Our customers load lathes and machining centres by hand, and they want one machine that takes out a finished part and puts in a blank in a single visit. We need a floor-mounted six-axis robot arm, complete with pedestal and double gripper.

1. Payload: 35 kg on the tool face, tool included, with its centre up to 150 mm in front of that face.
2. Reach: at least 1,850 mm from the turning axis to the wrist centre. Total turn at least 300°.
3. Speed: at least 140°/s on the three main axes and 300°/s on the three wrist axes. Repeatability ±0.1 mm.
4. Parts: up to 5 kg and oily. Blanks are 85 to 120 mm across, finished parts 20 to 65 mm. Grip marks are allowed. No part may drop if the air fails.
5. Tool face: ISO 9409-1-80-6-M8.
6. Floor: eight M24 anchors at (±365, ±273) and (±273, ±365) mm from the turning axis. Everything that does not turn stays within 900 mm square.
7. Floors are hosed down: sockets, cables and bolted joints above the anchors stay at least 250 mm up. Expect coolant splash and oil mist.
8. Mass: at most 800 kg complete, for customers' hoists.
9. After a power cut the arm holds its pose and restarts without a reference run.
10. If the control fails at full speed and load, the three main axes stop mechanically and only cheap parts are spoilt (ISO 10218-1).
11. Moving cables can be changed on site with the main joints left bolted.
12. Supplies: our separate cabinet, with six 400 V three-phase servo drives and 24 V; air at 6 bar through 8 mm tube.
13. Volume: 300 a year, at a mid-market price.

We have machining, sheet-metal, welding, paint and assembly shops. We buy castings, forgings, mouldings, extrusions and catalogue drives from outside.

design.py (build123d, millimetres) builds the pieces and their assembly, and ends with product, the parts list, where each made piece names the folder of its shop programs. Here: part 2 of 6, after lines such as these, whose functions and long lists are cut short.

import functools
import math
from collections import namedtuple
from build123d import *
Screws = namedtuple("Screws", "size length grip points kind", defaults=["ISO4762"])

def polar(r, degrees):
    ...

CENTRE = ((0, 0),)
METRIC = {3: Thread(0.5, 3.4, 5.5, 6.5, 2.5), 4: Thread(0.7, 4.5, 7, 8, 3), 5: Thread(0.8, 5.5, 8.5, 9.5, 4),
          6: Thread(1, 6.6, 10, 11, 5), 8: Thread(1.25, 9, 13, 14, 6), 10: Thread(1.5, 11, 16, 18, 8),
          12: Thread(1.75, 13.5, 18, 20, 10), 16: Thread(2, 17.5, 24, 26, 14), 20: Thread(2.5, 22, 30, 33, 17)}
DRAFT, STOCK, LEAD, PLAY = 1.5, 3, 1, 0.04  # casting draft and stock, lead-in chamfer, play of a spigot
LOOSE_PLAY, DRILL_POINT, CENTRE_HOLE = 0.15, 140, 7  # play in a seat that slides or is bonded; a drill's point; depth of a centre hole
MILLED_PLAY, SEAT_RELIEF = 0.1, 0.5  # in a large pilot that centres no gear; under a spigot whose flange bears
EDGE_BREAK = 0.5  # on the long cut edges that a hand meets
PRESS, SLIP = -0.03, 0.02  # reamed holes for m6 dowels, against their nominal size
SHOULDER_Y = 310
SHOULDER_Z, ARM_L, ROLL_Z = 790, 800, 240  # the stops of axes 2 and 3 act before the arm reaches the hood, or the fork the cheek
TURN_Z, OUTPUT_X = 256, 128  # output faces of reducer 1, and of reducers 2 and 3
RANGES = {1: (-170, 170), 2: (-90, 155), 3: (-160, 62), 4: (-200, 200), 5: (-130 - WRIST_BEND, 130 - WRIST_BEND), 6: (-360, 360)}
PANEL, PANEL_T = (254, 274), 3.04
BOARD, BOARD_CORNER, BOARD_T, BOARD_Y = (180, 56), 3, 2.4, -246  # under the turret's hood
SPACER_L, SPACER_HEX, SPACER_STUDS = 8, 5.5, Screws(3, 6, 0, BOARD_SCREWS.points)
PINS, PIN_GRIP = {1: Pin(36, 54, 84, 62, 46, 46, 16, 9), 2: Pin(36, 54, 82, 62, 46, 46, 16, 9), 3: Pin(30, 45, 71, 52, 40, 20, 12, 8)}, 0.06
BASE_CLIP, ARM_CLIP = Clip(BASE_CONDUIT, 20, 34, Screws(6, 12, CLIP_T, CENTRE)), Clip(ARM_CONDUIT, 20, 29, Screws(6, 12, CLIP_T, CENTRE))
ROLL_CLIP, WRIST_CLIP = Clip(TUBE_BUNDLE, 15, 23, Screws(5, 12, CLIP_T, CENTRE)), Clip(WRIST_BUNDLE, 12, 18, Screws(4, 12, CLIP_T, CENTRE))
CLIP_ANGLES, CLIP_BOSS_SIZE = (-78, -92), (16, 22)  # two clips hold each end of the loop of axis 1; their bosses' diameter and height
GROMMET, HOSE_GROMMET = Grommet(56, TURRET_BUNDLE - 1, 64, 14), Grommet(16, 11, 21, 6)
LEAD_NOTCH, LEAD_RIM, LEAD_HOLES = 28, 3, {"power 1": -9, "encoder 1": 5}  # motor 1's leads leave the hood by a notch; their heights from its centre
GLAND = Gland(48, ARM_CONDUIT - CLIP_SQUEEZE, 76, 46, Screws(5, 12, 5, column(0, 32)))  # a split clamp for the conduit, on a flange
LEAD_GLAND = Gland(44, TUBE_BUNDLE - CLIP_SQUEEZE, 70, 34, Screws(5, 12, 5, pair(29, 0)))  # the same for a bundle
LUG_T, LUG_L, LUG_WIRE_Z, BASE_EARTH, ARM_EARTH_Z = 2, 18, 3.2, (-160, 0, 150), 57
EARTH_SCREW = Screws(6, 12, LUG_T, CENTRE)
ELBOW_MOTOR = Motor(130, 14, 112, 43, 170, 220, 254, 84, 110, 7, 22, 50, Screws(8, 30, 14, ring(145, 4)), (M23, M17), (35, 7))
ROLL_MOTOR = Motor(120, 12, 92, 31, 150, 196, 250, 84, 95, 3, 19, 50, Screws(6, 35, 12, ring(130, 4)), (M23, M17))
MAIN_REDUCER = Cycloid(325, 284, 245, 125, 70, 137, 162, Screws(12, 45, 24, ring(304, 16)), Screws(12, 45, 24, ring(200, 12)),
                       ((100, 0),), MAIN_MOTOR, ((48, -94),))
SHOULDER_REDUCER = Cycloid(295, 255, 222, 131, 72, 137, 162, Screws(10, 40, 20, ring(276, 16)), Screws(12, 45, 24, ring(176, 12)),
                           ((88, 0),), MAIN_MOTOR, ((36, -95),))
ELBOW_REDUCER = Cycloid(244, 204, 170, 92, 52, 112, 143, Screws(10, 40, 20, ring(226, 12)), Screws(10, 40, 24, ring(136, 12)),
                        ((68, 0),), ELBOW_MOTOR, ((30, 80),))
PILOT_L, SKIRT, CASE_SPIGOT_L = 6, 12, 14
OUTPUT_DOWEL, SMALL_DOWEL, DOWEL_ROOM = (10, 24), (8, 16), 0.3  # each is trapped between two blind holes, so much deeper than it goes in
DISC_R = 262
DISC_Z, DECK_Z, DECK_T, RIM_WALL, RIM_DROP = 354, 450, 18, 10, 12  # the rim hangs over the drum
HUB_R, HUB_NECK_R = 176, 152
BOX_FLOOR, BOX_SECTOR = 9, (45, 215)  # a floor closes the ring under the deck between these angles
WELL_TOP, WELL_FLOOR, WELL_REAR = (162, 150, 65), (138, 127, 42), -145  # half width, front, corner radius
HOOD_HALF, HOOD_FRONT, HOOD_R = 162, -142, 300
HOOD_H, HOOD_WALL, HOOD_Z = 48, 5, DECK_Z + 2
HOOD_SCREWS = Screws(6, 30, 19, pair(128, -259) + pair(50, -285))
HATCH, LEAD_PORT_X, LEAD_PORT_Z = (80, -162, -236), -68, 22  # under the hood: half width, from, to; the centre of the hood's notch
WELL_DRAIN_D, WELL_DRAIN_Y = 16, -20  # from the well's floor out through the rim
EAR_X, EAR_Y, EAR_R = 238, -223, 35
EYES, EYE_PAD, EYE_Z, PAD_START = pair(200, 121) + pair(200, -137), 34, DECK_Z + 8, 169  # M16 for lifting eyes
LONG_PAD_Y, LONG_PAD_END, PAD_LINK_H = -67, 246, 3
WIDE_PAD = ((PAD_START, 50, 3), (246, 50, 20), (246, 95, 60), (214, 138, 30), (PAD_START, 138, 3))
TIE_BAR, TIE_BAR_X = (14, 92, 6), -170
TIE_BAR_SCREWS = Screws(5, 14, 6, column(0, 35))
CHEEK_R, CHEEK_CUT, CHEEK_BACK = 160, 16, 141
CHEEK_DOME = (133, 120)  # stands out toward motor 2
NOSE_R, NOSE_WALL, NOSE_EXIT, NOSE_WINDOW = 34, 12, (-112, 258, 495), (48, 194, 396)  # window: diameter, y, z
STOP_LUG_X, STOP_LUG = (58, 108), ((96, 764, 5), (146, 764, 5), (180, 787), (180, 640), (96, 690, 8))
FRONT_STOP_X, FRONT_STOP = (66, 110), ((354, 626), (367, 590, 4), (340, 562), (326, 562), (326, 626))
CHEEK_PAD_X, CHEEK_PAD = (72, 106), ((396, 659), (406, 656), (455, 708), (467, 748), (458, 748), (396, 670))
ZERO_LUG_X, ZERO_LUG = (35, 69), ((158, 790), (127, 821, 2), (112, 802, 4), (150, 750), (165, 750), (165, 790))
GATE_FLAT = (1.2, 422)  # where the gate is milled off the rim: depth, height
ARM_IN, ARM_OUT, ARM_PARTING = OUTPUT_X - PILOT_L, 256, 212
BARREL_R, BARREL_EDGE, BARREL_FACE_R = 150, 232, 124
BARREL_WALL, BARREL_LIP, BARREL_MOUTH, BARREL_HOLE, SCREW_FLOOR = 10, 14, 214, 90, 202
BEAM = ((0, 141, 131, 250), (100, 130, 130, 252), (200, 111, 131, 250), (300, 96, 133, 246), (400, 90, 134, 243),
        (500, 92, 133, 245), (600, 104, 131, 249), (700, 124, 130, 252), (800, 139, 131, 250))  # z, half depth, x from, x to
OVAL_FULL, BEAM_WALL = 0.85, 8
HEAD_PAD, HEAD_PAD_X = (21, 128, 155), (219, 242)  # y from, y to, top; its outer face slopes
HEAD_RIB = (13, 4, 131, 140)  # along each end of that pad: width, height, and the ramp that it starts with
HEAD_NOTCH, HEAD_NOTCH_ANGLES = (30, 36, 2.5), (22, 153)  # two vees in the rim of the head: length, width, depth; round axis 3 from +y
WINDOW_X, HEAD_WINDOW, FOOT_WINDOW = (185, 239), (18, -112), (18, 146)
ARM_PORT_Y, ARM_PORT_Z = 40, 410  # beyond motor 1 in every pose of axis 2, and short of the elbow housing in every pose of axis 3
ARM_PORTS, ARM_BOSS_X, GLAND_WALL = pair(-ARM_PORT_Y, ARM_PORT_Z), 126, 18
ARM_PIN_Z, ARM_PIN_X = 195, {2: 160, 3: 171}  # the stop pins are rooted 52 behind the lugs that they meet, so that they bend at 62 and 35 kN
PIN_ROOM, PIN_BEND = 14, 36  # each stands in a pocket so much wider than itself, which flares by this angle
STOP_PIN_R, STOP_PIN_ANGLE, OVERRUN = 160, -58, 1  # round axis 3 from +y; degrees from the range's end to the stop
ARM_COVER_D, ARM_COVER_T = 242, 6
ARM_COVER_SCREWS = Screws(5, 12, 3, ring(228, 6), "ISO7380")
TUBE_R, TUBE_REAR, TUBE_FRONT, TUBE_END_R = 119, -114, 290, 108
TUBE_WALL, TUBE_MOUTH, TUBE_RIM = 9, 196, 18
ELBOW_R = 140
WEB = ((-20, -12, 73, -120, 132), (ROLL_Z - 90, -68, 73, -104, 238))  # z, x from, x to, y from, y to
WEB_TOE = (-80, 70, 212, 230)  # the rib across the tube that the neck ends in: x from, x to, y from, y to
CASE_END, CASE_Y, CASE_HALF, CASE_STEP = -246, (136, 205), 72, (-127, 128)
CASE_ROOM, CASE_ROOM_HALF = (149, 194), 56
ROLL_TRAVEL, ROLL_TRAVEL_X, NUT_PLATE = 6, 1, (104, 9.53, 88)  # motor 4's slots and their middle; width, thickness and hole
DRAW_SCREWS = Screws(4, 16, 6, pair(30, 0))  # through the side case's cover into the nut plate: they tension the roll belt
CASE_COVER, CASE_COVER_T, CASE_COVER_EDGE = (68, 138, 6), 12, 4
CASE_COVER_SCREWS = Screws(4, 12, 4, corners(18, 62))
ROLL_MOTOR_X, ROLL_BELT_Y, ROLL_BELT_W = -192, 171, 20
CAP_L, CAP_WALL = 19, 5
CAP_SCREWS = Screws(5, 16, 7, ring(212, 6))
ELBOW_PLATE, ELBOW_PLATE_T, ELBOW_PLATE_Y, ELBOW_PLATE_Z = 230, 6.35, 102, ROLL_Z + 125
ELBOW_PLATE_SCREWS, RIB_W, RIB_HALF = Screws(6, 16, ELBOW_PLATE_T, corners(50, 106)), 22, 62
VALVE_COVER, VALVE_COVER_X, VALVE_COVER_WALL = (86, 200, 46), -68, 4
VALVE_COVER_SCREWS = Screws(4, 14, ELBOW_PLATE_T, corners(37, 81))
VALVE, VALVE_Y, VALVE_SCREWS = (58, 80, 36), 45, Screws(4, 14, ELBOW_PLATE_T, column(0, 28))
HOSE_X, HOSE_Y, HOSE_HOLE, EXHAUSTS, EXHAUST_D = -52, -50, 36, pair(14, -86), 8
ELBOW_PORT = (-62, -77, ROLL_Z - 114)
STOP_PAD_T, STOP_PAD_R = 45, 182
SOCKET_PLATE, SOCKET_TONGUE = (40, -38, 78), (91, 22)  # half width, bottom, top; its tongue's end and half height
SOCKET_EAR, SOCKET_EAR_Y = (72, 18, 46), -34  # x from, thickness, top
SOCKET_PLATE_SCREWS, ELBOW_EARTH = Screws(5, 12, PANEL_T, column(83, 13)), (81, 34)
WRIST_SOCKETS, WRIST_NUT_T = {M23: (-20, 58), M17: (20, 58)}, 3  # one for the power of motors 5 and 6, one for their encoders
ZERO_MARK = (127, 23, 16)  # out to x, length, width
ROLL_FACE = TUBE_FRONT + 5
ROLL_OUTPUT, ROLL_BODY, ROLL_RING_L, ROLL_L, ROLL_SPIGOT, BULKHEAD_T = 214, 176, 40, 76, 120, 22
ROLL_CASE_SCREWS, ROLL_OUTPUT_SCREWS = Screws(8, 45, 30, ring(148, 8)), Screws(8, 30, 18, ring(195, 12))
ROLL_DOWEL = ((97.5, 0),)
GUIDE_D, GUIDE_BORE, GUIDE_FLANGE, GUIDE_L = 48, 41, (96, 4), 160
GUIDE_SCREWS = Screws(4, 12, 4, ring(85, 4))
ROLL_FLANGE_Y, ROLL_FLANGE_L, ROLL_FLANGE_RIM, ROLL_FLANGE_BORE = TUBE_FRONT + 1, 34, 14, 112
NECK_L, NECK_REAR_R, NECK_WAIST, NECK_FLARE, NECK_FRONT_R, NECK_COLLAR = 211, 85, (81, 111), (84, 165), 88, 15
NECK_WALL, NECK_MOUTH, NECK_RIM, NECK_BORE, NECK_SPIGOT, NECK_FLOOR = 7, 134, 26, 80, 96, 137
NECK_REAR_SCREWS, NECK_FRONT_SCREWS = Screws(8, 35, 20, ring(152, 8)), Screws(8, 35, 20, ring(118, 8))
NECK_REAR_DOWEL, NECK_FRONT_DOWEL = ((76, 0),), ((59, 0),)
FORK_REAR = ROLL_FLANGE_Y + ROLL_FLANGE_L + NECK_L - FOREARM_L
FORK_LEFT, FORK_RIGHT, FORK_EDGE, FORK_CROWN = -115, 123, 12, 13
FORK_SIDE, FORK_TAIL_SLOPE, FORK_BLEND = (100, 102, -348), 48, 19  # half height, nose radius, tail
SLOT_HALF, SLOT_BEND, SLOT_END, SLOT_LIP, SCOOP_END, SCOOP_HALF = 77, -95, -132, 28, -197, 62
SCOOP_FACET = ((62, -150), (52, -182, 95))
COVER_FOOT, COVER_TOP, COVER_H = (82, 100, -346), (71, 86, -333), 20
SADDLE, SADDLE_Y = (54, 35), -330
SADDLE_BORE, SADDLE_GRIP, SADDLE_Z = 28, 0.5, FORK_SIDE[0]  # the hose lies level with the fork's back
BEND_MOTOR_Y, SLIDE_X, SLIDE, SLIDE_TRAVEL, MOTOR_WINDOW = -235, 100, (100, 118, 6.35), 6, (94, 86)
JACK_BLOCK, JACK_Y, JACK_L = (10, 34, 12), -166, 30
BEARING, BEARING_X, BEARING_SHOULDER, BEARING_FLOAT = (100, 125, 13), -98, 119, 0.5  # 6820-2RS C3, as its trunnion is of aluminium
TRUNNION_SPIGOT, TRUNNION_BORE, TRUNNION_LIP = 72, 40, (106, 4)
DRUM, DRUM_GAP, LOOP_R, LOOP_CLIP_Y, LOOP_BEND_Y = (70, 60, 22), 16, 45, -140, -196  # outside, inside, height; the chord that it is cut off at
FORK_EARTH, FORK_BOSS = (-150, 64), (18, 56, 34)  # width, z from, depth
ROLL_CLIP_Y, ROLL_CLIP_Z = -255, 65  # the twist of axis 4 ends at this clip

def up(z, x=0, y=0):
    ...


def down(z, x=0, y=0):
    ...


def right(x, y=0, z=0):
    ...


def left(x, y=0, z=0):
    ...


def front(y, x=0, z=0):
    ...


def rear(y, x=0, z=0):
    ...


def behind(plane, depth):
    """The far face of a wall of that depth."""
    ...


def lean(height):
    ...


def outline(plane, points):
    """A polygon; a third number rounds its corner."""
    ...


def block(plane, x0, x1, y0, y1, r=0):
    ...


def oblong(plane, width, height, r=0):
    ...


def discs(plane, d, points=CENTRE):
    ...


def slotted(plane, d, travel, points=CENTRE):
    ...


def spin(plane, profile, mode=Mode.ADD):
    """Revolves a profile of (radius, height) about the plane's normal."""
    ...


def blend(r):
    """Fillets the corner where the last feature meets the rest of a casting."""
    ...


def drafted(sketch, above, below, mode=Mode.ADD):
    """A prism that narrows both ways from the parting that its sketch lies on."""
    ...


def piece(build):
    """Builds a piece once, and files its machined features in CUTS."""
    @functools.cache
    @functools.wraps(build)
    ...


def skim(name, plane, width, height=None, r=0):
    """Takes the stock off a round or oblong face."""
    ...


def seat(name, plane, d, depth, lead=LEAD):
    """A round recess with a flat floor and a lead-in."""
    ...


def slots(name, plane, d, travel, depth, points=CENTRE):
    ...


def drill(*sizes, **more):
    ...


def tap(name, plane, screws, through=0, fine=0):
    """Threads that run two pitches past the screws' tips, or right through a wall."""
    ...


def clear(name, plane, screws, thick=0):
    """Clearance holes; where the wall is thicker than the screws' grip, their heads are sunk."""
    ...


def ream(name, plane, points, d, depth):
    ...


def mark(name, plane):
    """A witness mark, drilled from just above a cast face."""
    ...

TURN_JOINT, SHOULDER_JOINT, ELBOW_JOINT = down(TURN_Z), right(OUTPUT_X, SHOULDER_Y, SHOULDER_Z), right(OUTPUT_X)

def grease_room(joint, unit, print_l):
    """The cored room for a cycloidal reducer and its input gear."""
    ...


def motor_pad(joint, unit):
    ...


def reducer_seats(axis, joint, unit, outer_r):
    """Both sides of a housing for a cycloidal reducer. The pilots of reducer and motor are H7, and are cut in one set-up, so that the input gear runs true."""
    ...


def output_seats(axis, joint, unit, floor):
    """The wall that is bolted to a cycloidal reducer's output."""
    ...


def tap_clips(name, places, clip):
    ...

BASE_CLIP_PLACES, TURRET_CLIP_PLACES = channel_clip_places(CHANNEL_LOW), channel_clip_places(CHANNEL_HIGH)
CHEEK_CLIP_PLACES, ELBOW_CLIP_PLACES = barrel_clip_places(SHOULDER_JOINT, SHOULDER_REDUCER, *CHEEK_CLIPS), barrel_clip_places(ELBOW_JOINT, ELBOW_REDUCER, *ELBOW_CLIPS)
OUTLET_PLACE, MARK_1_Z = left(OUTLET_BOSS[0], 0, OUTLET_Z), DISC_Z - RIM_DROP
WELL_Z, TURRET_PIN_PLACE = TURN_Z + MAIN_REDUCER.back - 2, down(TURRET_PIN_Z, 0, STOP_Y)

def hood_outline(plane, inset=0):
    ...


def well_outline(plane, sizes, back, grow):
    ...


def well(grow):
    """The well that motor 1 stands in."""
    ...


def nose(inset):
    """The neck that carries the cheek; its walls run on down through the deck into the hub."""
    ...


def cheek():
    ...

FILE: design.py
@functools.cache
def turret_skin():
    parting, eye_h, rim_z = up(DECK_Z - DECK_T), EYE_Z + STOCK - DECK_Z, DISC_Z - RIM_DROP
    rim_r = DISC_R - lean(DECK_Z - DECK_T - rim_z)
    with BuildPart() as skin:
        spin(Plane.XY, [(0, rim_z), (rim_r, rim_z, 3), (DISC_R, DECK_Z - DECK_T), (DISC_R - lean(DECK_T), DECK_Z, 4), (0, DECK_Z)])
        spin(Plane.XY, [(0, TURN_Z + SKIRT - STOCK), (HUB_R - 2, TURN_Z + SKIRT - STOCK), (HUB_R, rim_z), (0, rim_z)])
        add(nose(0))
        blend(8)
        add(cheek())
        blend(12)
        spin(SHOULDER_JOINT, [(0, -CHEEK_BACK), (CHEEK_DOME[0], -CHEEK_BACK), (CHEEK_DOME[1], 2 - SHOULDER_REDUCER.back, 6), (0, 2 - SHOULDER_REDUCER.back)])
        drafted(outline(parting, [(0, EAR_Y), (EAR_X, EAR_Y, EAR_R), (EAR_X, 0), (0, 0)]), DECK_T, 0)
        drafted(hood_outline(parting), HOOD_Z + STOCK - DECK_Z + DECK_T, 0)
        for x, y in [*(eye for eye in EYES if eye[0] < 0 or eye[1] < 0), (LONG_PAD_END - EYE_PAD / 2, LONG_PAD_Y)]:
            way = math.copysign(1, x)
            extrude(outline(up(DECK_Z - 1), [(way * PAD_START, y - EYE_PAD / 2, 3), (x + way * EYE_PAD / 2, y - EYE_PAD / 2, EYE_PAD / 2 - 1),
                                             (x + way * EYE_PAD / 2, y + EYE_PAD / 2, EYE_PAD / 2 - 1), (way * PAD_START, y + EYE_PAD / 2, 3)]), eye_h + 1, taper=DRAFT)
        extrude(outline(up(DECK_Z - 1), WIDE_PAD), eye_h + 1, taper=DRAFT)
        add(well(0), mode=Mode.SUBTRACT)
        with BuildSketch(up(DECK_Z - 1)):  # low links from the pads to the well's rim
            with Locations(*((math.copysign(PAD_START - 25, x), y) for x, y in (*EYES, (1, LONG_PAD_Y)))):
                Rectangle(56, EYE_PAD - 2)
            add(well_outline(Plane.XY, WELL_TOP, 2 * WELL_REAR, 1), mode=Mode.SUBTRACT)
        extrude(amount=PAD_LINK_H + 1)
        motor_pad(TURN_JOINT, MAIN_REDUCER)
        motor_pad(SHOULDER_JOINT, SHOULDER_REDUCER)
        for (x0, x1), shape in ((STOP_LUG_X, STOP_LUG), (FRONT_STOP_X, FRONT_STOP), (CHEEK_PAD_X, CHEEK_PAD), (ZERO_LUG_X, ZERO_LUG)):
            extrude(outline(right(x0), shape), x1 - x0)
        extrude(discs(left(NOSE_EXIT[0] - STOCK, *NOSE_EXIT[1:]), GROMMET.rim + 8), -45)
        extrude(discs(TURRET_PIN_PLACE.offset(STOCK), PINS[1].boss), -PINS[1].seat - 60, taper=-DRAFT)
        for place in TURRET_CLIP_PLACES:
            extrude(discs(place, CLIP_BOSS_SIZE[0]), -CLIP_BOSS_SIZE[1])
    return skin.part


@functools.cache
def turret_room():
    """The ring-shaped way of the harness under the deck, and its way up through the neck. At the front, floor, deck and the neck's walls make a closed box."""
    wall, ceiling, floor = DISC_R - RIM_WALL, DECK_Z - RIM_WALL, DISC_Z + BOX_FLOOR
    rim_z, shoulder = DISC_Z - RIM_DROP, TURRET_CLIP_PLACES[0].origin.Z
    hub = [(HUB_NECK_R, ceiling), (HUB_NECK_R, floor + 12, 8), (HUB_R, shoulder, 6), (HUB_R, rim_z - 1), (HUB_R + 2, rim_z - 30)]
    with BuildPart() as room:
        spin(Plane.XY, [(wall - 4, rim_z - 30), (wall - 2, rim_z - 1), (wall, ceiling, 8), *hub])
        revolve(block(Plane.XZ.rotated((0, 0, BOX_SECTOR[0])), HUB_NECK_R, DISC_R, DISC_Z, floor), Axis.Z, BOX_SECTOR[1] - BOX_SECTOR[0], mode=Mode.SUBTRACT)
        add(nose(0), mode=Mode.SUBTRACT)
        with BuildPart():
            add(nose(NOSE_WALL))
            split(bisect_by=up(floor))
            spin(Plane.XY, [(0, floor - 1), (HUB_NECK_R + 16, floor - 1), (HUB_NECK_R + 4, floor + 14), (HUB_NECK_R + 4, ceiling), (0, ceiling)], Mode.SUBTRACT)
        extrude(discs(left(-60, *NOSE_WINDOW[1:]), NOSE_WINDOW[0]), 60)
        add(well(RIM_WALL), mode=Mode.SUBTRACT)
        with BuildPart(mode=Mode.SUBTRACT):
            extrude(discs(SHOULDER_JOINT, 2 * CHEEK_R - 4), -2 * CHEEK_BACK)
            extrude(discs(up(DECK_Z), EYE_PAD, EYES), -32)
            extrude(discs(TURRET_PIN_PLACE, PINS[1].boss), PINS[1].seat + 12, both=True)
            for place in TURRET_CLIP_PLACES:
                extrude(discs(place, CLIP_BOSS_SIZE[0]), -CLIP_BOSS_SIZE[1])
            extrude(discs(up(DECK_Z, TIE_BAR_X), 14, TIE_BAR_SCREWS.points), -20)
            extrude(block(right(WELL_FLOOR[0], WELL_DRAIN_Y), -WELL_DRAIN_D / 2 - 6, WELL_DRAIN_D / 2 + 6, WELL_Z - 7, DECK_Z, 8), DISC_R - WELL_FLOOR[0])
        for place in TURRET_CLIP_PLACES:
            extrude(oblong(place, 22, 26, 4), 45)
        extrude(block(up(ceiling - 10), -HATCH[0], HATCH[0], HATCH[2], HATCH[1], 30), 45, taper=DRAFT)
        extrude(discs(left(NOSE_EXIT[0] - 20, *NOSE_EXIT[1:]), GROMMET.d - 2 * STOCK), -70)
    return room.part


@functools.cache
def turret_reducer_rooms():
    with BuildPart() as rooms:
        for joint, unit in ((TURN_JOINT, MAIN_REDUCER), (SHOULDER_JOINT, SHOULDER_REDUCER)):
            grease_room(joint, unit, 20)
    return rooms.part


@piece
def make_turret():
    exit_face = left(*NOSE_EXIT)
    with BuildPart() as turret:
        add(turret_skin())
        add(turret_room(), mode=Mode.SUBTRACT)
        add(turret_reducer_rooms(), mode=Mode.SUBTRACT)
        reducer_seats(1, TURN_JOINT, MAIN_REDUCER, HUB_R - 2)
        reducer_seats(2, SHOULDER_JOINT, SHOULDER_REDUCER, CHEEK_R)
        skim("Hood face", up(HOOD_Z, 0, (HOOD_FRONT - HOOD_R) / 2), 2 * HOOD_HALF + 4, HOOD_R + HOOD_FRONT + 4, 10)
        for side, way in (("right", 1), ("left", -1)):
            skim(f"Eye pads {side}", up(EYE_Z, way * (PAD_START + LONG_PAD_END) / 2, -8), LONG_PAD_END - PAD_START + 4, 300)
        tap("Eye threads", up(EYE_Z), Screws(16, 24, 0, EYES))
        tap("Tie bar threads", up(DECK_Z, TIE_BAR_X), TIE_BAR_SCREWS)
        clear("Hood holes", down(DECK_Z - DECK_T), HOOD_SCREWS._replace(points=[(x, -y) for x, y in HOOD_SCREWS.points], grip=HOOD_SCREWS.grip + STOCK), HOOD_SCREWS.grip + STOCK + 1)
        seat("Pin face", TURRET_PIN_PLACE.offset(7 * STOCK), PINS[1].d + 12, 7 * STOCK, 0)
        seat("Pin seat", TURRET_PIN_PLACE, PINS[1].d, PINS[1].seat)
        tap_clips("Clip threads", TURRET_CLIP_PLACES, BASE_CLIP)
        tap_clips("Cheek clip threads", CHEEK_CLIP_PLACES, ARM_CLIP)
        tap("Board threads", up(HOOD_Z, 0, BOARD_Y), SPACER_STUDS)
        skim("Grommet face", exit_face, GROMMET.rim + 12)
        seat("Grommet hole", exit_face, GROMMET.d, 48)
        drill("Well drain", right(DISC_R, WELL_DRAIN_Y, WELL_Z + WELL_DRAIN_D / 2), CENTRE, WELL_DRAIN_D, DISC_R - WELL_FLOOR[0] + 2)
        mark("Mark 1", right(DISC_R - lean(DECK_Z - DECK_T - MARK_1_Z), 0, MARK_1_Z + 8))
        mark("Mark 2", front(SHOULDER_Y + CHEEK_R, OUTPUT_X - SKIRT - 6, SHOULDER_Z))
        skim("Gate flat", left(GATE_FLAT[0] - DISC_R, 0, GATE_FLAT[1]), 56, 90)
    return turret.part


def with_lugs(plane, face, d, points):
    """The inside of a cover, less the lugs that its screws go into."""
    with BuildSketch(plane) as sketch:
        add(plane.to_local_coords(face))
        with Locations(*points):
            Circle(d / 2, mode=Mode.SUBTRACT)
        fillet(sketch.vertices().filter_by(lambda v: any(abs(math.dist((v.X, v.Y), p) - d / 2) < 0.01 for p in points) and face.outer_wire().distance_to(plane.from_local_coords(Vector(v))) < 0.01), 3)
    return sketch.sketch.face()


LEAD_PORT = Plane((LEAD_PORT_X, HOOD_FRONT - 0.5, LEAD_PORT_Z), (0, 0, 1), (0, 1, 0))


@functools.cache
def hood_casting():
    with BuildPart() as hood:
        drafted(hood_outline(up(-2), 0.5), HOOD_H + 2, 0)
        fillet(hood.edges().group_by(Axis.Z)[-1], 5)
        with BuildPart(mode=Mode.SUBTRACT) as room:
            drafted(with_lugs(up(-2), hood_outline(up(-2), HOOD_WALL + 1), 17, HOOD_SCREWS.points), HOOD_H + 2 - HOOD_WALL, 0)
            fillet(room.edges().group_by(Axis.Z)[-1], 2)
    return hood.part


@piece
def make_hood():
    with BuildPart() as hood:
        add(hood_casting())
        skim("Joint face", down(0, 0, (HOOD_FRONT - HOOD_R) / 2), 2 * HOOD_HALF + 4, HOOD_R + HOOD_FRONT + 4)
        tap("Threads", down(0), HOOD_SCREWS._replace(points=[(x, -y) for x, y in HOOD_SCREWS.points]))
        slots("Lead notch", LEAD_PORT, LEAD_NOTCH, LEAD_PORT_Z + 2, HOOD_WALL + 3, [(-LEAD_PORT_Z / 2 - 1, 0)])  # open to the rim, so that the hood lifts off the leads
    return hood.part


@piece
def make_tie_bar():
    """A bridge on the turret that the user's hoses are tied to."""
    width, length, height = TIE_BAR
    with BuildPart() as bar:
        extrude(oblong(Plane.XY, width, length, 2), height)
        extrude(oblong(Plane.XY, width, length / 2), height / 2, mode=Mode.SUBTRACT)
        clear("Screw holes", down(0), TIE_BAR_SCREWS)
    return bar.part


# Lower arm
ARM_PIN_PLACES = {2: left(ARM_PIN_X[2], 0, ARM_PIN_Z),  # each pin bends along its plane's x
                  3: Plane(Vector(ARM_PIN_X[3], *polar(STOP_PIN_R, STOP_PIN_ANGLE)) + (0, 0, ARM_L), (0, *polar(1, STOP_PIN_ANGLE + 90)), (-1, 0, 0))}
GLAND_FACE = left(ARM_BOSS_X, 0, ARM_PORT_Z)
ARM_EARTH_PLACE = Plane((OUTPUT_X + SHOULDER_REDUCER.output_screws.grip, 0, ARM_EARTH_Z), (0, 0, 1), (1, 0, 0))


def oval(z, parting, x0, x1, y0, y1, square=0):
    """A full oval, widest on the parting, that leans in from there by the draft; square draws it into its corners."""
    y, half = (y0 + y1) / 2, (y1 - y0) / 2
    return Face(Wire([Edge.make_bezier((parting, y + way * half, z), (parting + OVAL_FULL * high, y + way * (half - lean(high)), z),
                                       *[(parting + high, y + way * (half - 1.2 * lean(high)), z)] * square,
                                       (parting + high, y + way * OVAL_FULL * (half - lean(high)), z), (parting + high, y, z))
                      for high, way in ((x1 - parting, 1), (x1 - parting, -1), (x0 - parting, -1), (x0 - parting, 1))]))


def beam(inset):
    with BuildPart() as body:
        loft([oval(z, ARM_PARTING, x0 + inset, x1 - inset, inset - half, half - inset) for z, half, x0, x1 in BEAM])
    return body.part


def head_pad(inset):
    y0, y1, top = HEAD_PAD
    with BuildPart() as pad:
        loft([block(right(x, 0, ARM_L), y0 + inset + less, y1 - inset - less, 30, top - inset - drop, 9 - inset / 3)
              for x, less, drop in ((ARM_IN + 1 + inset * 1.4, 2.5, 2.5), (ARM_PARTING, 0, 0), (HEAD_PAD_X[0] - inset / 2, 0.3, 0.3), (HEAD_PAD_X[1] - inset, 16 - inset, 60 - inset))], ruled=True)
    return pad.part


def rim_window(z, way, span):
    """A window in a barrel's rim, with its core print."""
    (x0, x1), (start, end) = WINDOW_X, span
    toward = math.copysign(1, end - start)
    with BuildPart() as window:
        extrude(outline(up(z + way * 60), [(x0, start + toward), (ARM_PARTING, start), (x1, start + toward), (x1, end - toward * 70, 60), (x1 - 9, end, 16), (x0 + 9, end, 16), (x0, end - toward * 70, 60)]), way * 115)
    return window.part


def pin_pocket(axis, grow):
    """The room that a stop pin bends in."""
    place, width = ARM_PIN_PLACES[axis], PINS[axis].d + PIN_ROOM + 2 * grow
    depth = place.origin.X - ARM_IN + 2 * STOCK
    with BuildPart() as pocket:
        loft([slotted(place.offset(STOCK - grow), width, 2).face(), slotted(place.offset(depth), width + 4 * lean(depth), 2 * depth * math.tan(math.radians(PIN_BEND))).face()], ruled=True)
    return pocket.part


@functools.cache
def arm_skin():
    with BuildPart() as skin:
        for z in (0, ARM_L):
            spin(right(0, 0, z), [(0, ARM_IN - STOCK), (BARREL_R - lean(ARM_PARTING - ARM_IN), ARM_IN - STOCK), (BARREL_R, ARM_PARTING),
                                  (BARREL_R - lean(BARREL_EDGE - ARM_PARTING), BARREL_EDGE, 12), (BARREL_FACE_R - STOCK, ARM_OUT + STOCK), (0, ARM_OUT + STOCK)])
        add(beam(0))
        blend(14)
        add(head_pad(0))
        width, height, start, full = HEAD_RIB
        for y in (HEAD_PAD[0] + 3 + width / 2, HEAD_PAD[1] - 3 - width / 2):
            loft([block(right(x, y, ARM_L + HEAD_PAD[2]), lean(x - ARM_PARTING) / 2 - width / 2, width / 2 - lean(x - ARM_PARTING) / 2, -9, top - lean(x - ARM_PARTING), 2)
                  for x, top in ((start, -1), (full, height), (ARM_PARTING, height), (HEAD_PAD_X[0] - 1, height))], ruled=True)
        length, width, depth = HEAD_NOTCH
        for degrees in HEAD_NOTCH_ANGLES:
            floor = Pos(ARM_IN, 0, ARM_L) * Rot(degrees - 90, 0, 0) * Pos(0, 0, BARREL_R - lean(ARM_PARTING - ARM_IN) - depth) * Rot(0, -2 * DRAFT, 0)
            extrude(outline(Plane(floor), [(-2 * STOCK, -width / 2), (length, 0), (-2 * STOCK, width / 2)]), 2 * depth, mode=Mode.SUBTRACT)
        extrude(slotted(GLAND_FACE.offset(STOCK), GLAND.rim + 2, 2 * ARM_PORT_Y), -60, taper=-3)
        for axis in ARM_PIN_PLACES:
            add(pin_pocket(axis, 0), mode=Mode.SUBTRACT)
    return skin.part


@functools.cache
def arm_room():
    """The hollow of the beam and both barrels, with the prints of its core."""
    floor, wall, lip = OUTPUT_X + SHOULDER_REDUCER.output_screws.grip + STOCK, BARREL_R - BARREL_WALL, ARM_OUT - BARREL_LIP
    mouth = BARREL_MOUTH / 2 - STOCK
    with BuildPart() as room:
        add(beam(BEAM_WALL))
        extrude(discs(right(ARM_IN), 2 * wall - 30, [(0, 0), (0, ARM_L)]), ARM_OUT - ARM_IN, mode=Mode.SUBTRACT)
        for z in (0, ARM_L):
            spin(right(0, 0, z), [(0, ARM_IN - 30), (BARREL_HOLE / 2 - 1, ARM_IN - 30), (BARREL_HOLE / 2, ARM_IN - STOCK), (BARREL_HOLE / 2, floor), (SCREW_FLOOR / 2 - 2, floor),
                                  (SCREW_FLOOR / 2 + 16, ARM_IN + 15, 6), (wall - 2, ARM_IN + 15, 8), (wall, BARREL_EDGE - 6, 8), (wall - 17, lip, 4), (mouth, lip),
                                  (mouth, ARM_OUT + STOCK), (mouth - 1, ARM_OUT + 35), (0, ARM_OUT + 35)])
        with BuildPart():
            add(head_pad(BARREL_WALL))
            extrude(discs(right(ARM_IN, 0, ARM_L), SCREW_FLOOR + 4), floor - ARM_IN, mode=Mode.SUBTRACT)
        add(rim_window(ARM_L, 1, HEAD_WINDOW))
        add(rim_window(0, -1, FOOT_WINDOW))
        for y, z in ARM_PORTS:
            spin(right(0, y, z), [(0, ARM_BOSS_X - 25), (GLAND.d / 2 - STOCK - 1, ARM_BOSS_X - 25), (GLAND.d / 2 - STOCK, ARM_BOSS_X - STOCK), (GLAND.d / 2 - STOCK, ARM_BOSS_X + 30), (0, ARM_BOSS_X + 30)])
        extrude(slotted(GLAND_FACE.offset(-GLAND_WALL), GLAND.d + 8, 2 * ARM_PORT_Y), -30, taper=-6)
        for axis, place in ARM_PIN_PLACES.items():  # each pin's boss stands from wall to wall
            add(pin_pocket(axis, BEAM_WALL + 2), mode=Mode.SUBTRACT)
            extrude(discs(place, PINS[axis].boss), place.origin.X - ARM_OUT, mode=Mode.SUBTRACT)
        extrude(block(ARM_PIN_PLACES[3], 0, PINS[3].boss, -PINS[3].boss / 2 + 4, PINS[3].boss / 2 - 4), ARM_PIN_X[3] - ARM_OUT, mode=Mode.SUBTRACT)  # and this one runs into the front wall
    return room.part


@piece
def make_lower_arm():
    with BuildPart() as arm:
        add(arm_skin())
        add(arm_room(), mode=Mode.SUBTRACT)
        for axis, z, unit in ((2, 0, SHOULDER_REDUCER), (3, ARM_L, ELBOW_REDUCER)):
            skim(f"Inner face {axis}", left(ARM_IN, 0, z), 2 * BARREL_R)
            output_seats(axis, right(OUTPUT_X, 0, z), unit, SCREW_FLOOR)
            skim(f"Cover face {axis}", right(ARM_OUT, 0, z), 2 * BARREL_FACE_R + 4)
            seat(f"Cover pilot {axis}", right(ARM_OUT, 0, z), BARREL_MOUTH, BARREL_LIP + 1)
            tap(f"Cover threads {axis}", right(ARM_OUT, 0, z), ARM_COVER_SCREWS, BARREL_LIP)
        skim("Gland face", GLAND_FACE, 2 * ARM_PORT_Y + GLAND.rim + 6, GLAND.rim + 6, 10)
        for k, port in enumerate(ARM_PORTS, 1):
            seat(f"Gland hole {k}", left(ARM_BOSS_X, *port), GLAND.d, 24)
            tap(f"Gland threads {k}", left(ARM_BOSS_X, *port), GLAND.screws)
        for axis, place in ARM_PIN_PLACES.items():
            seat(f"Pin face {axis}", place.offset(STOCK + 1), PINS[axis].d + 10, STOCK + 1, 0)
            seat(f"Pin seat {axis}", place, PINS[axis].d, PINS[axis].seat)
        mark("Mark 2", front(BARREL_R - lean(ARM_PARTING - ARM_IN), ARM_IN + 6))
        mark("Mark 3", rear(lean(ARM_PARTING - ARM_IN) - BARREL_R, ARM_IN + 6, ARM_L))
        tap("Earth thread", ARM_EARTH_PLACE, EARTH_SCREW)
    return arm.part

ARM_COVER_OUTSIDE = [(ARM_COVER_D / 2 - 2, ARM_COVER_T), (ARM_COVER_D / 2, ARM_COVER_T - 2), (ARM_COVER_D / 2, 0)]
ARM_COVER_SPIGOT = [(BARREL_MOUTH / 2 - 0.1, 0), (BARREL_MOUTH / 2 - 0.1, -2.5), (BARREL_MOUTH / 2 - 0.6, -3)]


@piece
def make_arm_cover():
    with BuildPart() as cover:
        spin(Plane.XY, [(0, ARM_COVER_T), *ARM_COVER_OUTSIDE, *ARM_COVER_SPIGOT, (0, -3)])
        clear("Screw holes", up(ARM_COVER_T), ARM_COVER_SCREWS, ARM_COVER_T)
    return cover.part


# Elbow housing
ROLL_AXIS, BULKHEAD_Y = front(0, 0, ROLL_Z), ROLL_FACE - ROLL_L
ROLL_MOTOR_FACE = rear(CASE_Y[0], ROLL_MOTOR_X, ROLL_Z)
CASE_END_FACE = left(CASE_END, sum(CASE_Y) / 2, ROLL_Z)
SOCKET_EAR_FACE, ELBOW_PORT_FACE = rear(SOCKET_EAR_Y, 0, ROLL_Z), down(ELBOW_PORT[2], *ELBOW_PORT[:2])
ELBOW_EARTH_PLACE = Plane(SOCKET_EAR_FACE.from_local_coords(ELBOW_EARTH), (-1, 0, 0), (0, -1, 0))
STOP_PAD_RAYS = {side: Plane(right(0).location * Rot(0, 0, STOP_PIN_ANGLE + end + side * OVERRUN)) for end, side in zip(RANGES[3], (-1, 1))}


def web(inset):
    """The neck between barrel and tube."""
    with BuildPart() as neck:
        loft([oval(z, 0, x0 + inset, x1 - inset, y0 + inset, y1 - inset, 1 if inset else 3) for z, x0, x1, y0, y1 in WEB], ruled=True)
    return neck.part


def motor_nook(grow):
    """Where the neck stands back from motor 3 and the gland over it."""
    half = ELBOW_MOTOR.flange / 2 + 5 + grow
    return block(behind(ELBOW_JOINT, ELBOW_REDUCER.back - 2 - grow), -ELBOW_R - 20, half, TUBE_R - ROLL_Z - grow, half, 14 + grow)


@functools.cache
def elbow_skin():
    face, parting = OUTPUT_X - SKIRT + STOCK, right(0)
    with BuildPart() as skin:
        spin(ROLL_AXIS, [(0, TUBE_REAR - STOCK), (TUBE_R, TUBE_REAR - STOCK), (TUBE_R, TUBE_FRONT + STOCK), (0, TUBE_FRONT + STOCK)])
        add(web(0))
        blend(5)
        x0, x1, y0, y1 = WEB_TOE
        drafted(block(parting, y0, y1, ROLL_Z - TUBE_R - 4, ROLL_Z - 0.7 * TUBE_R, 3), x1, -x0)
        spin(parting, [(0, face), (ELBOW_R - lean(face), face), (ELBOW_R, 0), (ELBOW_R - 1, OUTPUT_X - ELBOW_REDUCER.back + 2, 8), (0, OUTPUT_X - ELBOW_REDUCER.back + 2)])
        extrude(motor_nook(0), TUBE_R, taper=-DRAFT, mode=Mode.SUBTRACT)
        motor_pad(ELBOW_JOINT, ELBOW_REDUCER)
        root = left(-TUBE_R * 0.75, 0, ROLL_Z)  # side drive case
        extrude(block(root, CASE_Y[0] - STOCK - 2, CASE_Y[1] + 2, -CASE_HALF, CASE_HALF, 8), root.origin.X - CASE_END + STOCK, taper=1)
        blend(4)
        extrude(block(root, CASE_STEP[1], CASE_Y[0] + 10, 2 - CASE_HALF, CASE_HALF - 2, 4), root.origin.X - CASE_STEP[0], taper=DRAFT)
        for y in (y for _, y in ELBOW_PLATE_SCREWS.points[1:3]):  # ribs under the plate
            drafted(block(parting, ELBOW_PLATE_Y + y - RIB_W / 2, ELBOW_PLATE_Y + y + RIB_W / 2, ROLL_Z + 80, ELBOW_PLATE_Z + STOCK + 1, 3), RIB_HALF, RIB_HALF)
        drafted(block(parting, ELBOW_PLATE_Y + HOSE_Y - HOSE_HOLE / 2 - 8, ELBOW_PLATE_Y + HOSE_Y + HOSE_HOLE / 2 + 8, ROLL_Z + 80, ELBOW_PLATE_Z + STOCK + 1, 3), 10, HOSE_HOLE / 2 + 6 - HOSE_X)
        x, y, z = ELBOW_PORT
        extrude(block(left(0), y - LEAD_GLAND.rim / 2 - 1, y + LEAD_GLAND.rim / 2 + 1, -z - 60, STOCK + 1 - z, 6), LEAD_GLAND.rim / 2 + 2 - x, taper=1)
        for side, ray in STOP_PAD_RAYS.items():  # the pads that the stop pin meets
            near = PINS[3].buffer / 2 - lean(face - PINS[3].buffer_l / 2)
            drafted(block(ray, ELBOW_R - 20, STOP_PAD_R, side * near, side * (near + STOP_PAD_T), 2), face, 0)
        extrude(discs(rear(TUBE_REAR - STOCK, 0, ROLL_Z), 2 * TUBE_R + 6), CAP_L, mode=Mode.SUBTRACT)  # the rear pad stands clear of the cap
        extrude(oblong(right(TUBE_R - 3, TUBE_FRONT - ZERO_MARK[1] / 2 - 1, ROLL_Z), *ZERO_MARK[1:], 2), ZERO_MARK[0] + 3 - TUBE_R, taper=3)
    return skin.part


@functools.cache
def elbow_room():
    """The inside of the tube and the side drive case, with the prints of their core."""
    wall, mouth, pilot = TUBE_R - TUBE_WALL, TUBE_MOUTH / 2 - STOCK, ROLL_SPIGOT / 2 - STOCK
    with BuildPart() as room:
        add(web(TUBE_WALL))
        extrude(motor_nook(TUBE_WALL), TUBE_R, mode=Mode.SUBTRACT)
        extrude(block(Plane.XY, -TUBE_R, TUBE_R, -TUBE_R - 20, 60), ROLL_Z, both=True, mode=Mode.SUBTRACT)
        extrude(block(Plane.XY, -TUBE_R, TUBE_R, BULKHEAD_Y - BULKHEAD_T, TUBE_FRONT), ROLL_Z, both=True, mode=Mode.SUBTRACT)
        spin(ROLL_AXIS, [(0, TUBE_REAR - 45), (mouth, TUBE_REAR - 40), (mouth, TUBE_REAR + TUBE_RIM), (wall, TUBE_REAR + TUBE_RIM, 4), (wall, BULKHEAD_Y - BULKHEAD_T, 5),
                         (pilot, BULKHEAD_Y - BULKHEAD_T), (pilot, BULKHEAD_Y + STOCK), (wall, BULKHEAD_Y + STOCK, 2), (wall, TUBE_FRONT + 40), (0, TUBE_FRONT + 45)])
        spin(ELBOW_JOINT, [(0, 0), (ELBOW_R - 4, 0), (ELBOW_R - 4, -ELBOW_REDUCER.seat - 34, 6), (ELBOW_REDUCER.body / 2 + 10, -ELBOW_REDUCER.seat - 46, 6),
                           (ELBOW_REDUCER.body / 2 + 10, -ELBOW_REDUCER.floor - 14, 12), (0, -ELBOW_REDUCER.floor - 14)], Mode.SUBTRACT)
        extrude(block(SOCKET_EAR_FACE, SOCKET_EAR[0], TUBE_R, -SOCKET_TONGUE[1], SOCKET_EAR[2], 6), -SOCKET_EAR[1], mode=Mode.SUBTRACT)
        extrude(block(left(-ROLL_SPIGOT / 2, 0, ROLL_Z), *CASE_ROOM, -CASE_ROOM_HALF, CASE_ROOM_HALF, 3), -CASE_END + STOCK - ROLL_SPIGOT / 2)
        extrude(block(left(CASE_END - STOCK, 0, ROLL_Z), *CASE_ROOM, -CASE_ROOM_HALF, CASE_ROOM_HALF, 3), 30, taper=DRAFT)
    return room.part


@functools.cache
def elbow_reducer_room():
    with BuildPart() as room:
        grease_room(ELBOW_JOINT, ELBOW_REDUCER, 20)
    return room.part


@piece
def make_elbow_housing():
    top = up(ELBOW_PLATE_Z, 0, ELBOW_PLATE_Y)
    slide, wall = rear(CASE_Y[0], ROLL_MOTOR_X + ROLL_TRAVEL_X, ROLL_Z), CASE_ROOM[0] - CASE_Y[0]
    with BuildPart() as housing:
        add(elbow_skin())
        add(elbow_room(), mode=Mode.SUBTRACT)
        add(elbow_reducer_room(), mode=Mode.SUBTRACT)
        reducer_seats(3, ELBOW_JOINT, ELBOW_REDUCER, ELBOW_R - 4)
        skim("Front face", ROLL_AXIS.offset(TUBE_FRONT), 2 * TUBE_R + 4)
        seat("Bulkhead", ROLL_AXIS.offset(BULKHEAD_Y + STOCK), ROLL_BODY + 8, STOCK, 0)
        seat("Reducer pilot 4", ROLL_AXIS.offset(BULKHEAD_Y), ROLL_SPIGOT + MILLED_PLAY, BULKHEAD_T + 1)
        tap("Reducer threads 4", ROLL_AXIS.offset(BULKHEAD_Y), ROLL_CASE_SCREWS, BULKHEAD_T)
        skim("Rear face", behind(ROLL_AXIS, -TUBE_REAR), 2 * TUBE_R + 4)
        seat("Cap pilot", behind(ROLL_AXIS, -TUBE_REAR), TUBE_MOUTH, 6)
        tap("Cap threads", behind(ROLL_AXIS, -TUBE_REAR), CAP_SCREWS)
        skim("Motor face 4", slide, ROLL_MOTOR.flange + ROLL_TRAVEL, 2 * CASE_HALF + 16, 7)
        slots("Motor pilot 4", slide, ROLL_MOTOR.pilot + LOOSE_PLAY, ROLL_TRAVEL, wall + 1)  # the motor slides to tension its belt
        slots("Motor slots 4", slide, METRIC[ROLL_MOTOR.screws.size].clearance, ROLL_TRAVEL, wall + 1, ROLL_MOTOR.screws.points)
        skim("Case end", CASE_END_FACE, CASE_Y[1] - CASE_Y[0] + 12, 2 * CASE_HALF + 4)
        tap("Case threads", CASE_END_FACE, CASE_COVER_SCREWS)
        skim("Plate ribs", top, 2 * RIB_HALF + 30, ELBOW_PLATE + 10)
        tap("Plate threads", top, ELBOW_PLATE_SCREWS)
        seat("Hose hole", top.shift_origin((HOSE_X, ELBOW_PLATE_Y + HOSE_Y, ELBOW_PLATE_Z)), HOSE_HOLE, 44)
        skim("Gland face", down(ELBOW_PORT[2], ELBOW_PORT[0] - 2, ELBOW_PORT[1]), LEAD_GLAND.rim + 8, LEAD_GLAND.rim + 8, 7)
        seat("Gland hole", ELBOW_PORT_FACE, LEAD_GLAND.d, 48)
        tap("Gland threads", ELBOW_PORT_FACE, LEAD_GLAND.screws, TUBE_WALL + 2)
        tap_clips("Clip threads", ELBOW_CLIP_PLACES, ARM_CLIP)
        tap("Socket plate threads", SOCKET_EAR_FACE, SOCKET_PLATE_SCREWS)
        tap("Earth thread", ELBOW_EARTH_PLACE, EARTH_SCREW)
        mark("Mark 3", rear(lean(OUTPUT_X - SKIRT) - ELBOW_R, OUTPUT_X - SKIRT - 6))
        mark("Mark 4", right(ZERO_MARK[0], TUBE_FRONT - 7, ROLL_Z))
    return housing.part


@piece
def make_socket_plate():
    """The wrist's leads are unplugged here, behind the rear cap, to change them or the roll belt; its gland holds them where the twist of axis 4 begins."""
    (half, bottom, top), (end, tongue) = SOCKET_PLATE, SOCKET_TONGUE
    with BuildPart() as plate:
        extrude(outline(Plane.XY, [(*p, 6) for p in ((-half, bottom), (half, bottom), (half, -tongue), (end, -tongue), (end, tongue), (half, tongue), (half, top), (-half, top))]), PANEL_T)
        extrude(discs(Plane.XY, LEAD_GLAND.d), PANEL_T, mode=Mode.SUBTRACT)
        tap("Gland threads", up(PANEL_T), LEAD_GLAND.screws._replace(length=PANEL_T, grip=0))
        for plug, point in WRIST_SOCKETS.items():
            extrude(discs(Plane.XY, plug.thread + 0.4, [point]), PANEL_T, mode=Mode.SUBTRACT)
        extrude(discs(Plane.XY, METRIC[SOCKET_PLATE_SCREWS.size].clearance, SOCKET_PLATE_SCREWS.points), PANEL_T, mode=Mode.SUBTRACT)
    return plate.part


@piece
def make_nut_plate():
    """Takes the screws of motor 4 inside the side case."""
    width, thick, hole = NUT_PLATE
    with BuildPart() as plate:
        extrude(oblong(Plane.XY, width, width, 4), thick)
        extrude(discs(Plane.XY, hole), thick, mode=Mode.SUBTRACT)
        tap("Threads", down(0), ROLL_MOTOR.screws._replace(length=thick, grip=0))
        tap("Draw threads", right(width / 2, 0, thick / 2), DRAW_SCREWS)
    return plate.part


@functools.cache
def rear_cap_casting():
    spigot = TUBE_MOUTH / 2
    with BuildPart() as cap:
        spin(Plane.XY, [(0, CAP_L), (TUBE_END_R, CAP_L, 3), (TUBE_R, 1), (TUBE_R + 0.1, -2), (spigot + 3, -2), (spigot + 2, -6), (spigot - 5, -6),
                        (spigot - 6, CAP_L - CAP_WALL, 4), (0, CAP_L - CAP_WALL)])
    return cap.part


CAP_JOINT = [(TUBE_MOUTH / 2 - 0.6, -4), (TUBE_MOUTH / 2 - 0.1, -3.5), (TUBE_MOUTH / 2 - 0.1, 0), (TUBE_R + 2, 0)]


@piece
def make_rear_cap():
    with BuildPart() as cap:
        add(rear_cap_casting())
        spin(Plane.XY, [(0, -4), *CAP_JOINT, (TUBE_R + 2, -8), (0, -8)], Mode.SUBTRACT)
        clear("Screw holes", up(CAP_L), CAP_SCREWS, CAP_L)
    return cap.part


@piece
def make_side_case_cover():
    with BuildPart() as cover:
        extrude(oblong(Plane.XY, *CASE_COVER), CASE_COVER_T)
        chamfer(cover.edges().group_by(Axis.Z)[-1], CASE_COVER_EDGE)
        clear("Screw holes", up(CASE_COVER_T), CASE_COVER_SCREWS, CASE_COVER_T)
        clear("Draw holes", up(CASE_COVER_T, CASE_ROOM[0] + NUT_PLATE[1] / 2 - sum(CASE_Y) / 2).rotated((0, 0, 90)),
              DRAW_SCREWS._replace(grip=CASE_COVER_SCREWS.grip), CASE_COVER_T)
    return cover.part


@piece
def make_elbow_plate():
    with BuildPart() as plate:
        extrude(oblong(Plane.XY, ELBOW_PLATE, ELBOW_PLATE, 12), ELBOW_PLATE_T)
        for x, y, screws in ((0, 0, ELBOW_PLATE_SCREWS), (VALVE_COVER_X, 0, VALVE_COVER_SCREWS), (VALVE_COVER_X, VALVE_Y, VALVE_SCREWS)):
            extrude(discs(up(0, x, y), METRIC[screws.size].clearance, screws.points), ELBOW_PLATE_T, mode=Mode.SUBTRACT)
        extrude(discs(up(0, HOSE_X, HOSE_Y), HOSE_HOLE), ELBOW_PLATE_T, mode=Mode.SUBTRACT)
        extrude(discs(up(0, VALVE_COVER_X), EXHAUST_D, EXHAUSTS), ELBOW_PLATE_T, mode=Mode.SUBTRACT)  # the valves blow off downward
    return plate.part


@functools.cache
def valve_cover_casting():
    width, length, height = VALVE_COVER
    with BuildPart() as cover:
        drafted(oblong(up(-2), width, length, 9), height + 2, 0)
        fillet(cover.edges().group_by(Axis.Z)[-1], 4)
        with BuildPart(mode=Mode.SUBTRACT) as room:
            inside = oblong(up(-2), width - 2 * VALVE_COVER_WALL, length - 2 * VALVE_COVER_WALL, 6)
            drafted(with_lugs(up(-2), inside, 12, VALVE_COVER_SCREWS.points), height + 2 - VALVE_COVER_WALL, 0)
            fillet(room.edges().group_by(Axis.Z)[-1], 1.5)
    return cover.part


@piece
def make_valve_cover():
    with BuildPart() as cover:
        add(valve_cover_casting())
        skim("Joint face", down(0), VALVE_COVER[0] + 4, VALVE_COVER[1] + 4)
        tap("Threads", down(0), VALVE_COVER_SCREWS)
    return cover.part


# Axis 4
GUIDE_OUTSIDE = [(GUIDE_D / 2 - 1, -GUIDE_L), (GUIDE_D / 2, 1 - GUIDE_L), (GUIDE_D / 2, 0), (GUIDE_FLANGE[0] / 2, 0), (GUIDE_FLANGE[0] / 2, GUIDE_FLANGE[1])]


@piece
def make_cable_tube():
    """Keeps the wrist's leads off the fast hollow shaft."""
    r, top = GUIDE_BORE / 2, GUIDE_FLANGE[1]
    with BuildPart() as tube:
        spin(Plane.XY, [*GUIDE_OUTSIDE, (r + 2, top), (r, top - 2), (r, 1 - GUIDE_L), (r + 1, -GUIDE_L)])
        clear("Screw holes", up(top), GUIDE_SCREWS)
    return tube.part


ROLL_FLANGE_FRONT = ROLL_FLANGE_Y + ROLL_FLANGE_L - ROLL_FACE
ROLL_FLANGE_BACK = ROLL_FLANGE_Y - ROLL_FACE
ROLL_FLANGE_OUTSIDE = [(NECK_MOUTH / 2 - PLAY / 2 - LEAD, ROLL_FLANGE_FRONT + 4), (NECK_MOUTH / 2 - PLAY / 2, ROLL_FLANGE_FRONT + 4 - LEAD), (NECK_MOUTH / 2 - PLAY / 2, ROLL_FLANGE_FRONT),
                       (TUBE_END_R, ROLL_FLANGE_FRONT), (TUBE_R, ROLL_FLANGE_BACK + ROLL_FLANGE_RIM),
                       (TUBE_R, ROLL_FLANGE_BACK + EDGE_BREAK), (TUBE_R - EDGE_BREAK, ROLL_FLANGE_BACK)]
ROLL_FLANGE_INSIDE = [(ROLL_OUTPUT / 2 + PLAY / 2 + LEAD, ROLL_FLANGE_BACK), (ROLL_OUTPUT / 2 + PLAY / 2, ROLL_FLANGE_BACK + LEAD), (ROLL_OUTPUT / 2 + PLAY / 2, 0),
                      (NECK_MOUTH / 2 - 2, 0), (ROLL_FLANGE_BORE / 2, 9), (ROLL_FLANGE_BORE / 2, ROLL_FLANGE_FRONT + 4)]


@piece
def make_roll_flange():
    with BuildPart() as flange:
        spin(Plane.XY, ROLL_FLANGE_OUTSIDE + ROLL_FLANGE_INSIDE)
        clear("Reducer holes", up(ROLL_FLANGE_FRONT), ROLL_OUTPUT_SCREWS, ROLL_FLANGE_FRONT)
        clear("Neck holes", down(0), NECK_REAR_SCREWS, ROLL_FLANGE_FRONT)
        ream("Dowel", down(0), ROLL_DOWEL, SMALL_DOWEL[0] + PRESS, SMALL_DOWEL[1] / 2 + DOWEL_ROOM)
        ream("Neck dowel", up(ROLL_FLANGE_FRONT), NECK_REAR_DOWEL, SMALL_DOWEL[0] + PRESS, SMALL_DOWEL[1] / 2 + DOWEL_ROOM)
        mark("Mark 4", right(TUBE_R, 0, ROLL_FLANGE_BACK + ROLL_FLANGE_RIM / 2))
    return flange.part


@functools.cache
def neck_skin():
    end = NECK_L + 4 + STOCK
    with BuildPart() as skin:
        with BuildSketch(Plane.XZ):
            with BuildLine():
                Line((NECK_REAR_R, 0), NECK_WAIST)
                TangentArc(NECK_WAIST, NECK_FLARE, tangent=(0, 1))
                Polyline(NECK_FLARE, (NECK_FRONT_R, NECK_L - NECK_COLLAR), (NECK_FRONT_R, NECK_L + STOCK), (NECK_SPIGOT / 2 + STOCK, NECK_L + STOCK), (NECK_SPIGOT / 2 + STOCK, end),
                         (0, end), (0, -STOCK), (NECK_REAR_R, -STOCK), (NECK_REAR_R, 0))
            make_face()
        revolve(axis=Axis.Z)
    return skin.part


@functools.cache
def neck_room():
    mouth, bore, floor = NECK_MOUTH / 2 - STOCK, NECK_BORE / 2 - STOCK, NECK_L - NECK_FRONT_SCREWS.grip - STOCK
    with BuildPart() as room:
        spin(Plane.XY, [(0, -42), (mouth, -40), (mouth, NECK_RIM), (NECK_REAR_R - NECK_WALL - 2, NECK_RIM + 14, 10), (NECK_WAIST[0] - NECK_WALL, NECK_WAIST[1], 200),
                        (NECK_FRONT_R - NECK_WALL - 2, floor + STOCK + 2, 4), (NECK_FLOOR / 2 + 1, floor + STOCK + 2), (NECK_FLOOR / 2 - 2, floor), (bore, floor), (bore, NECK_L + 45), (0, NECK_L + 46)])
    return room.part


NECK_SPIGOT_SHAPE = [(NECK_SPIGOT / 2 - PLAY / 2 - LEAD, NECK_L + 4), (NECK_SPIGOT / 2 - PLAY / 2, NECK_L + 4 - LEAD), (NECK_SPIGOT / 2 - PLAY / 2, NECK_L), (NECK_FRONT_R + 2, NECK_L)]


@piece
def make_forearm_neck():
    floor = NECK_L - NECK_FRONT_SCREWS.grip
    with BuildPart() as neck:
        add(neck_skin())
        add(neck_room(), mode=Mode.SUBTRACT)
        skim("Rear face", down(0), 2 * NECK_FRONT_R)
        seat("Flange pilot", down(0), NECK_MOUTH, NECK_RIM + 6)
        spin(Plane.XY, [(0, NECK_L + 4), *NECK_SPIGOT_SHAPE, (NECK_FRONT_R + 2, NECK_L + 15), (0, NECK_L + 15)], Mode.SUBTRACT)
        seat("Bore", up(NECK_L + 4), NECK_BORE, NECK_FRONT_SCREWS.grip + 9)
        extrude(discs(down(floor), NECK_FLOOR + 2), 6, mode=Mode.SUBTRACT)
        tap("Flange threads", down(0), NECK_REAR_SCREWS)
        clear("Fork holes", up(NECK_L), NECK_FRONT_SCREWS)
        for name, plane, points in (("Flange", down(0), NECK_REAR_DOWEL), ("Fork", up(NECK_L), NECK_FRONT_DOWEL)):
            ream(f"{name} dowel", plane, points, SMALL_DOWEL[0] + SLIP, SMALL_DOWEL[1] / 2 + DOWEL_ROOM)
    return neck.part


# Fork
def fork_side(plane, half, nose_r, tail, r=6):
    """The outline of a cheek: a round nose, a level back and belly, and a bevelled tail."""
    nose_y, tail_z = math.sqrt(nose_r ** 2 - half ** 2), half / 3
    shoulder = tail + (half - tail_z) / math.tan(math.radians(FORK_TAIL_SLOPE))
    with BuildSketch(plane) as sketch:
        with BuildLine():
            Polyline((nose_y, half), (shoulder, half), (tail + lean(tail_z), tail_z), (tail, 0), (tail + lean(tail_z), -tail_z), (shoulder, -half), (nose_y, -half))
            ThreePointArc((nose_y, -half), (nose_r, 0), (nose_y, half))
        make_face()
        fillet(sketch.vertices().filter_by(lambda v: abs(v.Y) > 1), r)
    return sketch.sketch.face()


def scoop_z(y):
    return SLOT_LIP + SLOT_END - y


def fork_slot(grow):
    """The room between the cheeks, which runs out in a scoop above and below."""
    top, back = FORK_SIDE[0] + 9, grow * math.sqrt(2)
    with BuildPart() as slot:
        loft([outline(up(z), [(SLOT_HALF + g, 2 * FORK_SIDE[1]), (-SLOT_HALF - g, 2 * FORK_SIDE[1]), (-SLOT_HALF - g, SLOT_BEND, 200), (-SCOOP_HALF - g, SCOOP_END + 2 - g, SCOOP_HALF + g),
                              (SCOOP_HALF + g, SCOOP_END + 2 - g, SCOOP_HALF + g), (SLOT_HALF + g, SLOT_BEND, 200)]) for z, g in ((0, grow), (top, grow + lean(top)))], ruled=True)
        extrude(outline(right(0), [(SLOT_END + lean(SLOT_LIP) - grow, 0), (SLOT_END - grow, SLOT_LIP + grow - back), (SLOT_END + SLOT_LIP - top - back, top), (2 * SCOOP_END, top), (2 * SCOOP_END, 0)]),
                2 * SLOT_HALF, both=True, mode=Mode.SUBTRACT)
        if not grow:
            for way in (1, -1):
                (ax, ay), (cx, cy, cz) = SCOOP_FACET
                a, b, c = Vector(way * ax, ay, scoop_z(ay)), Vector(0, SCOOP_END, scoop_z(SCOOP_END)), Vector(way * cx, cy, cz)
                split(bisect_by=Plane(a, z_dir=(b - a).cross(c - a) * way))
        mirror(about=Plane.XY)
    return slot.part


LOOP_X = BEARING_X - TRUNNION_LIP[1]
FORK_CLIP_PLACE = Plane((LOOP_X, LOOP_CLIP_Y, -LOOP_R - WRIST_CLIP.reach), (0, 0, 1), (-1, 0, 0))
ROLL_CLIP_PLACE = Plane((LOOP_X, ROLL_CLIP_Y, ROLL_CLIP_Z), (0, 0, -1), (-1, 0, 0))
FORK_EARTH_PLACE = Plane((LOOP_X, *FORK_EARTH), (0, -1, 0), (-1, 0, 0))
SLIDE_PAD = (BEND_MOTOR_Y - SLIDE[0] / 2 - SLIDE_TRAVEL / 2, JACK_Y + JACK_BLOCK[0] / 2 + 2)


def fork_section(inset):
    """Across the fork: a crowned back and belly, bevelled toward the covers."""
    half, edge = FORK_SIDE[0] - inset, FORK_SIDE[0] - FORK_CROWN - inset
    x0, x1, low = FORK_LEFT - STOCK, FORK_RIGHT + STOCK, COVER_FOOT[0] - 1 - inset
    with BuildSketch(Plane.XZ) as sketch:
        with BuildLine():
            ThreePointArc((FORK_LEFT + FORK_EDGE, edge), ((FORK_LEFT + FORK_RIGHT) / 2, half), (FORK_RIGHT - FORK_EDGE, edge))
            Polyline((FORK_RIGHT - FORK_EDGE, edge), (x1, low), (x1 + lean(low), 0), (x0 - lean(low), 0), (x0, low), (FORK_LEFT + FORK_EDGE, edge))
        make_face()
        mirror(about=Plane.XZ)
    return sketch.sketch


@functools.cache
def fork_skin():
    with BuildPart() as skin:
        extrude(fork_side(right(0), FORK_SIDE[0] + 1, *FORK_SIDE[1:], 14), 2 * FORK_RIGHT, both=True)
        extrude(fork_section(0), -FORK_REAR, both=True, mode=Mode.INTERSECT)
        spin(front(0), [(0, FORK_REAR - STOCK), (NECK_FRONT_R, FORK_REAR - STOCK), (NECK_FRONT_R, BEND_MOTOR_Y), (0, BEND_MOTOR_Y)])
        fillet([e for e in skin.edges() if all(abs(math.hypot((e @ t).X, (e @ t).Z) - NECK_FRONT_R) < 0.01 and (e @ t).Y > FORK_REAR for t in (0, 0.3, 1))], FORK_BLEND)
        extrude(oblong(up(NECK_FRONT_R - 10, 0, SADDLE_Y), SADDLE[0] + 3, SADDLE[1] + 3, 3), SADDLE_Z + 10 - NECK_FRONT_R, taper=3)
        add(fork_slot(0), mode=Mode.SUBTRACT)
    return skin.part
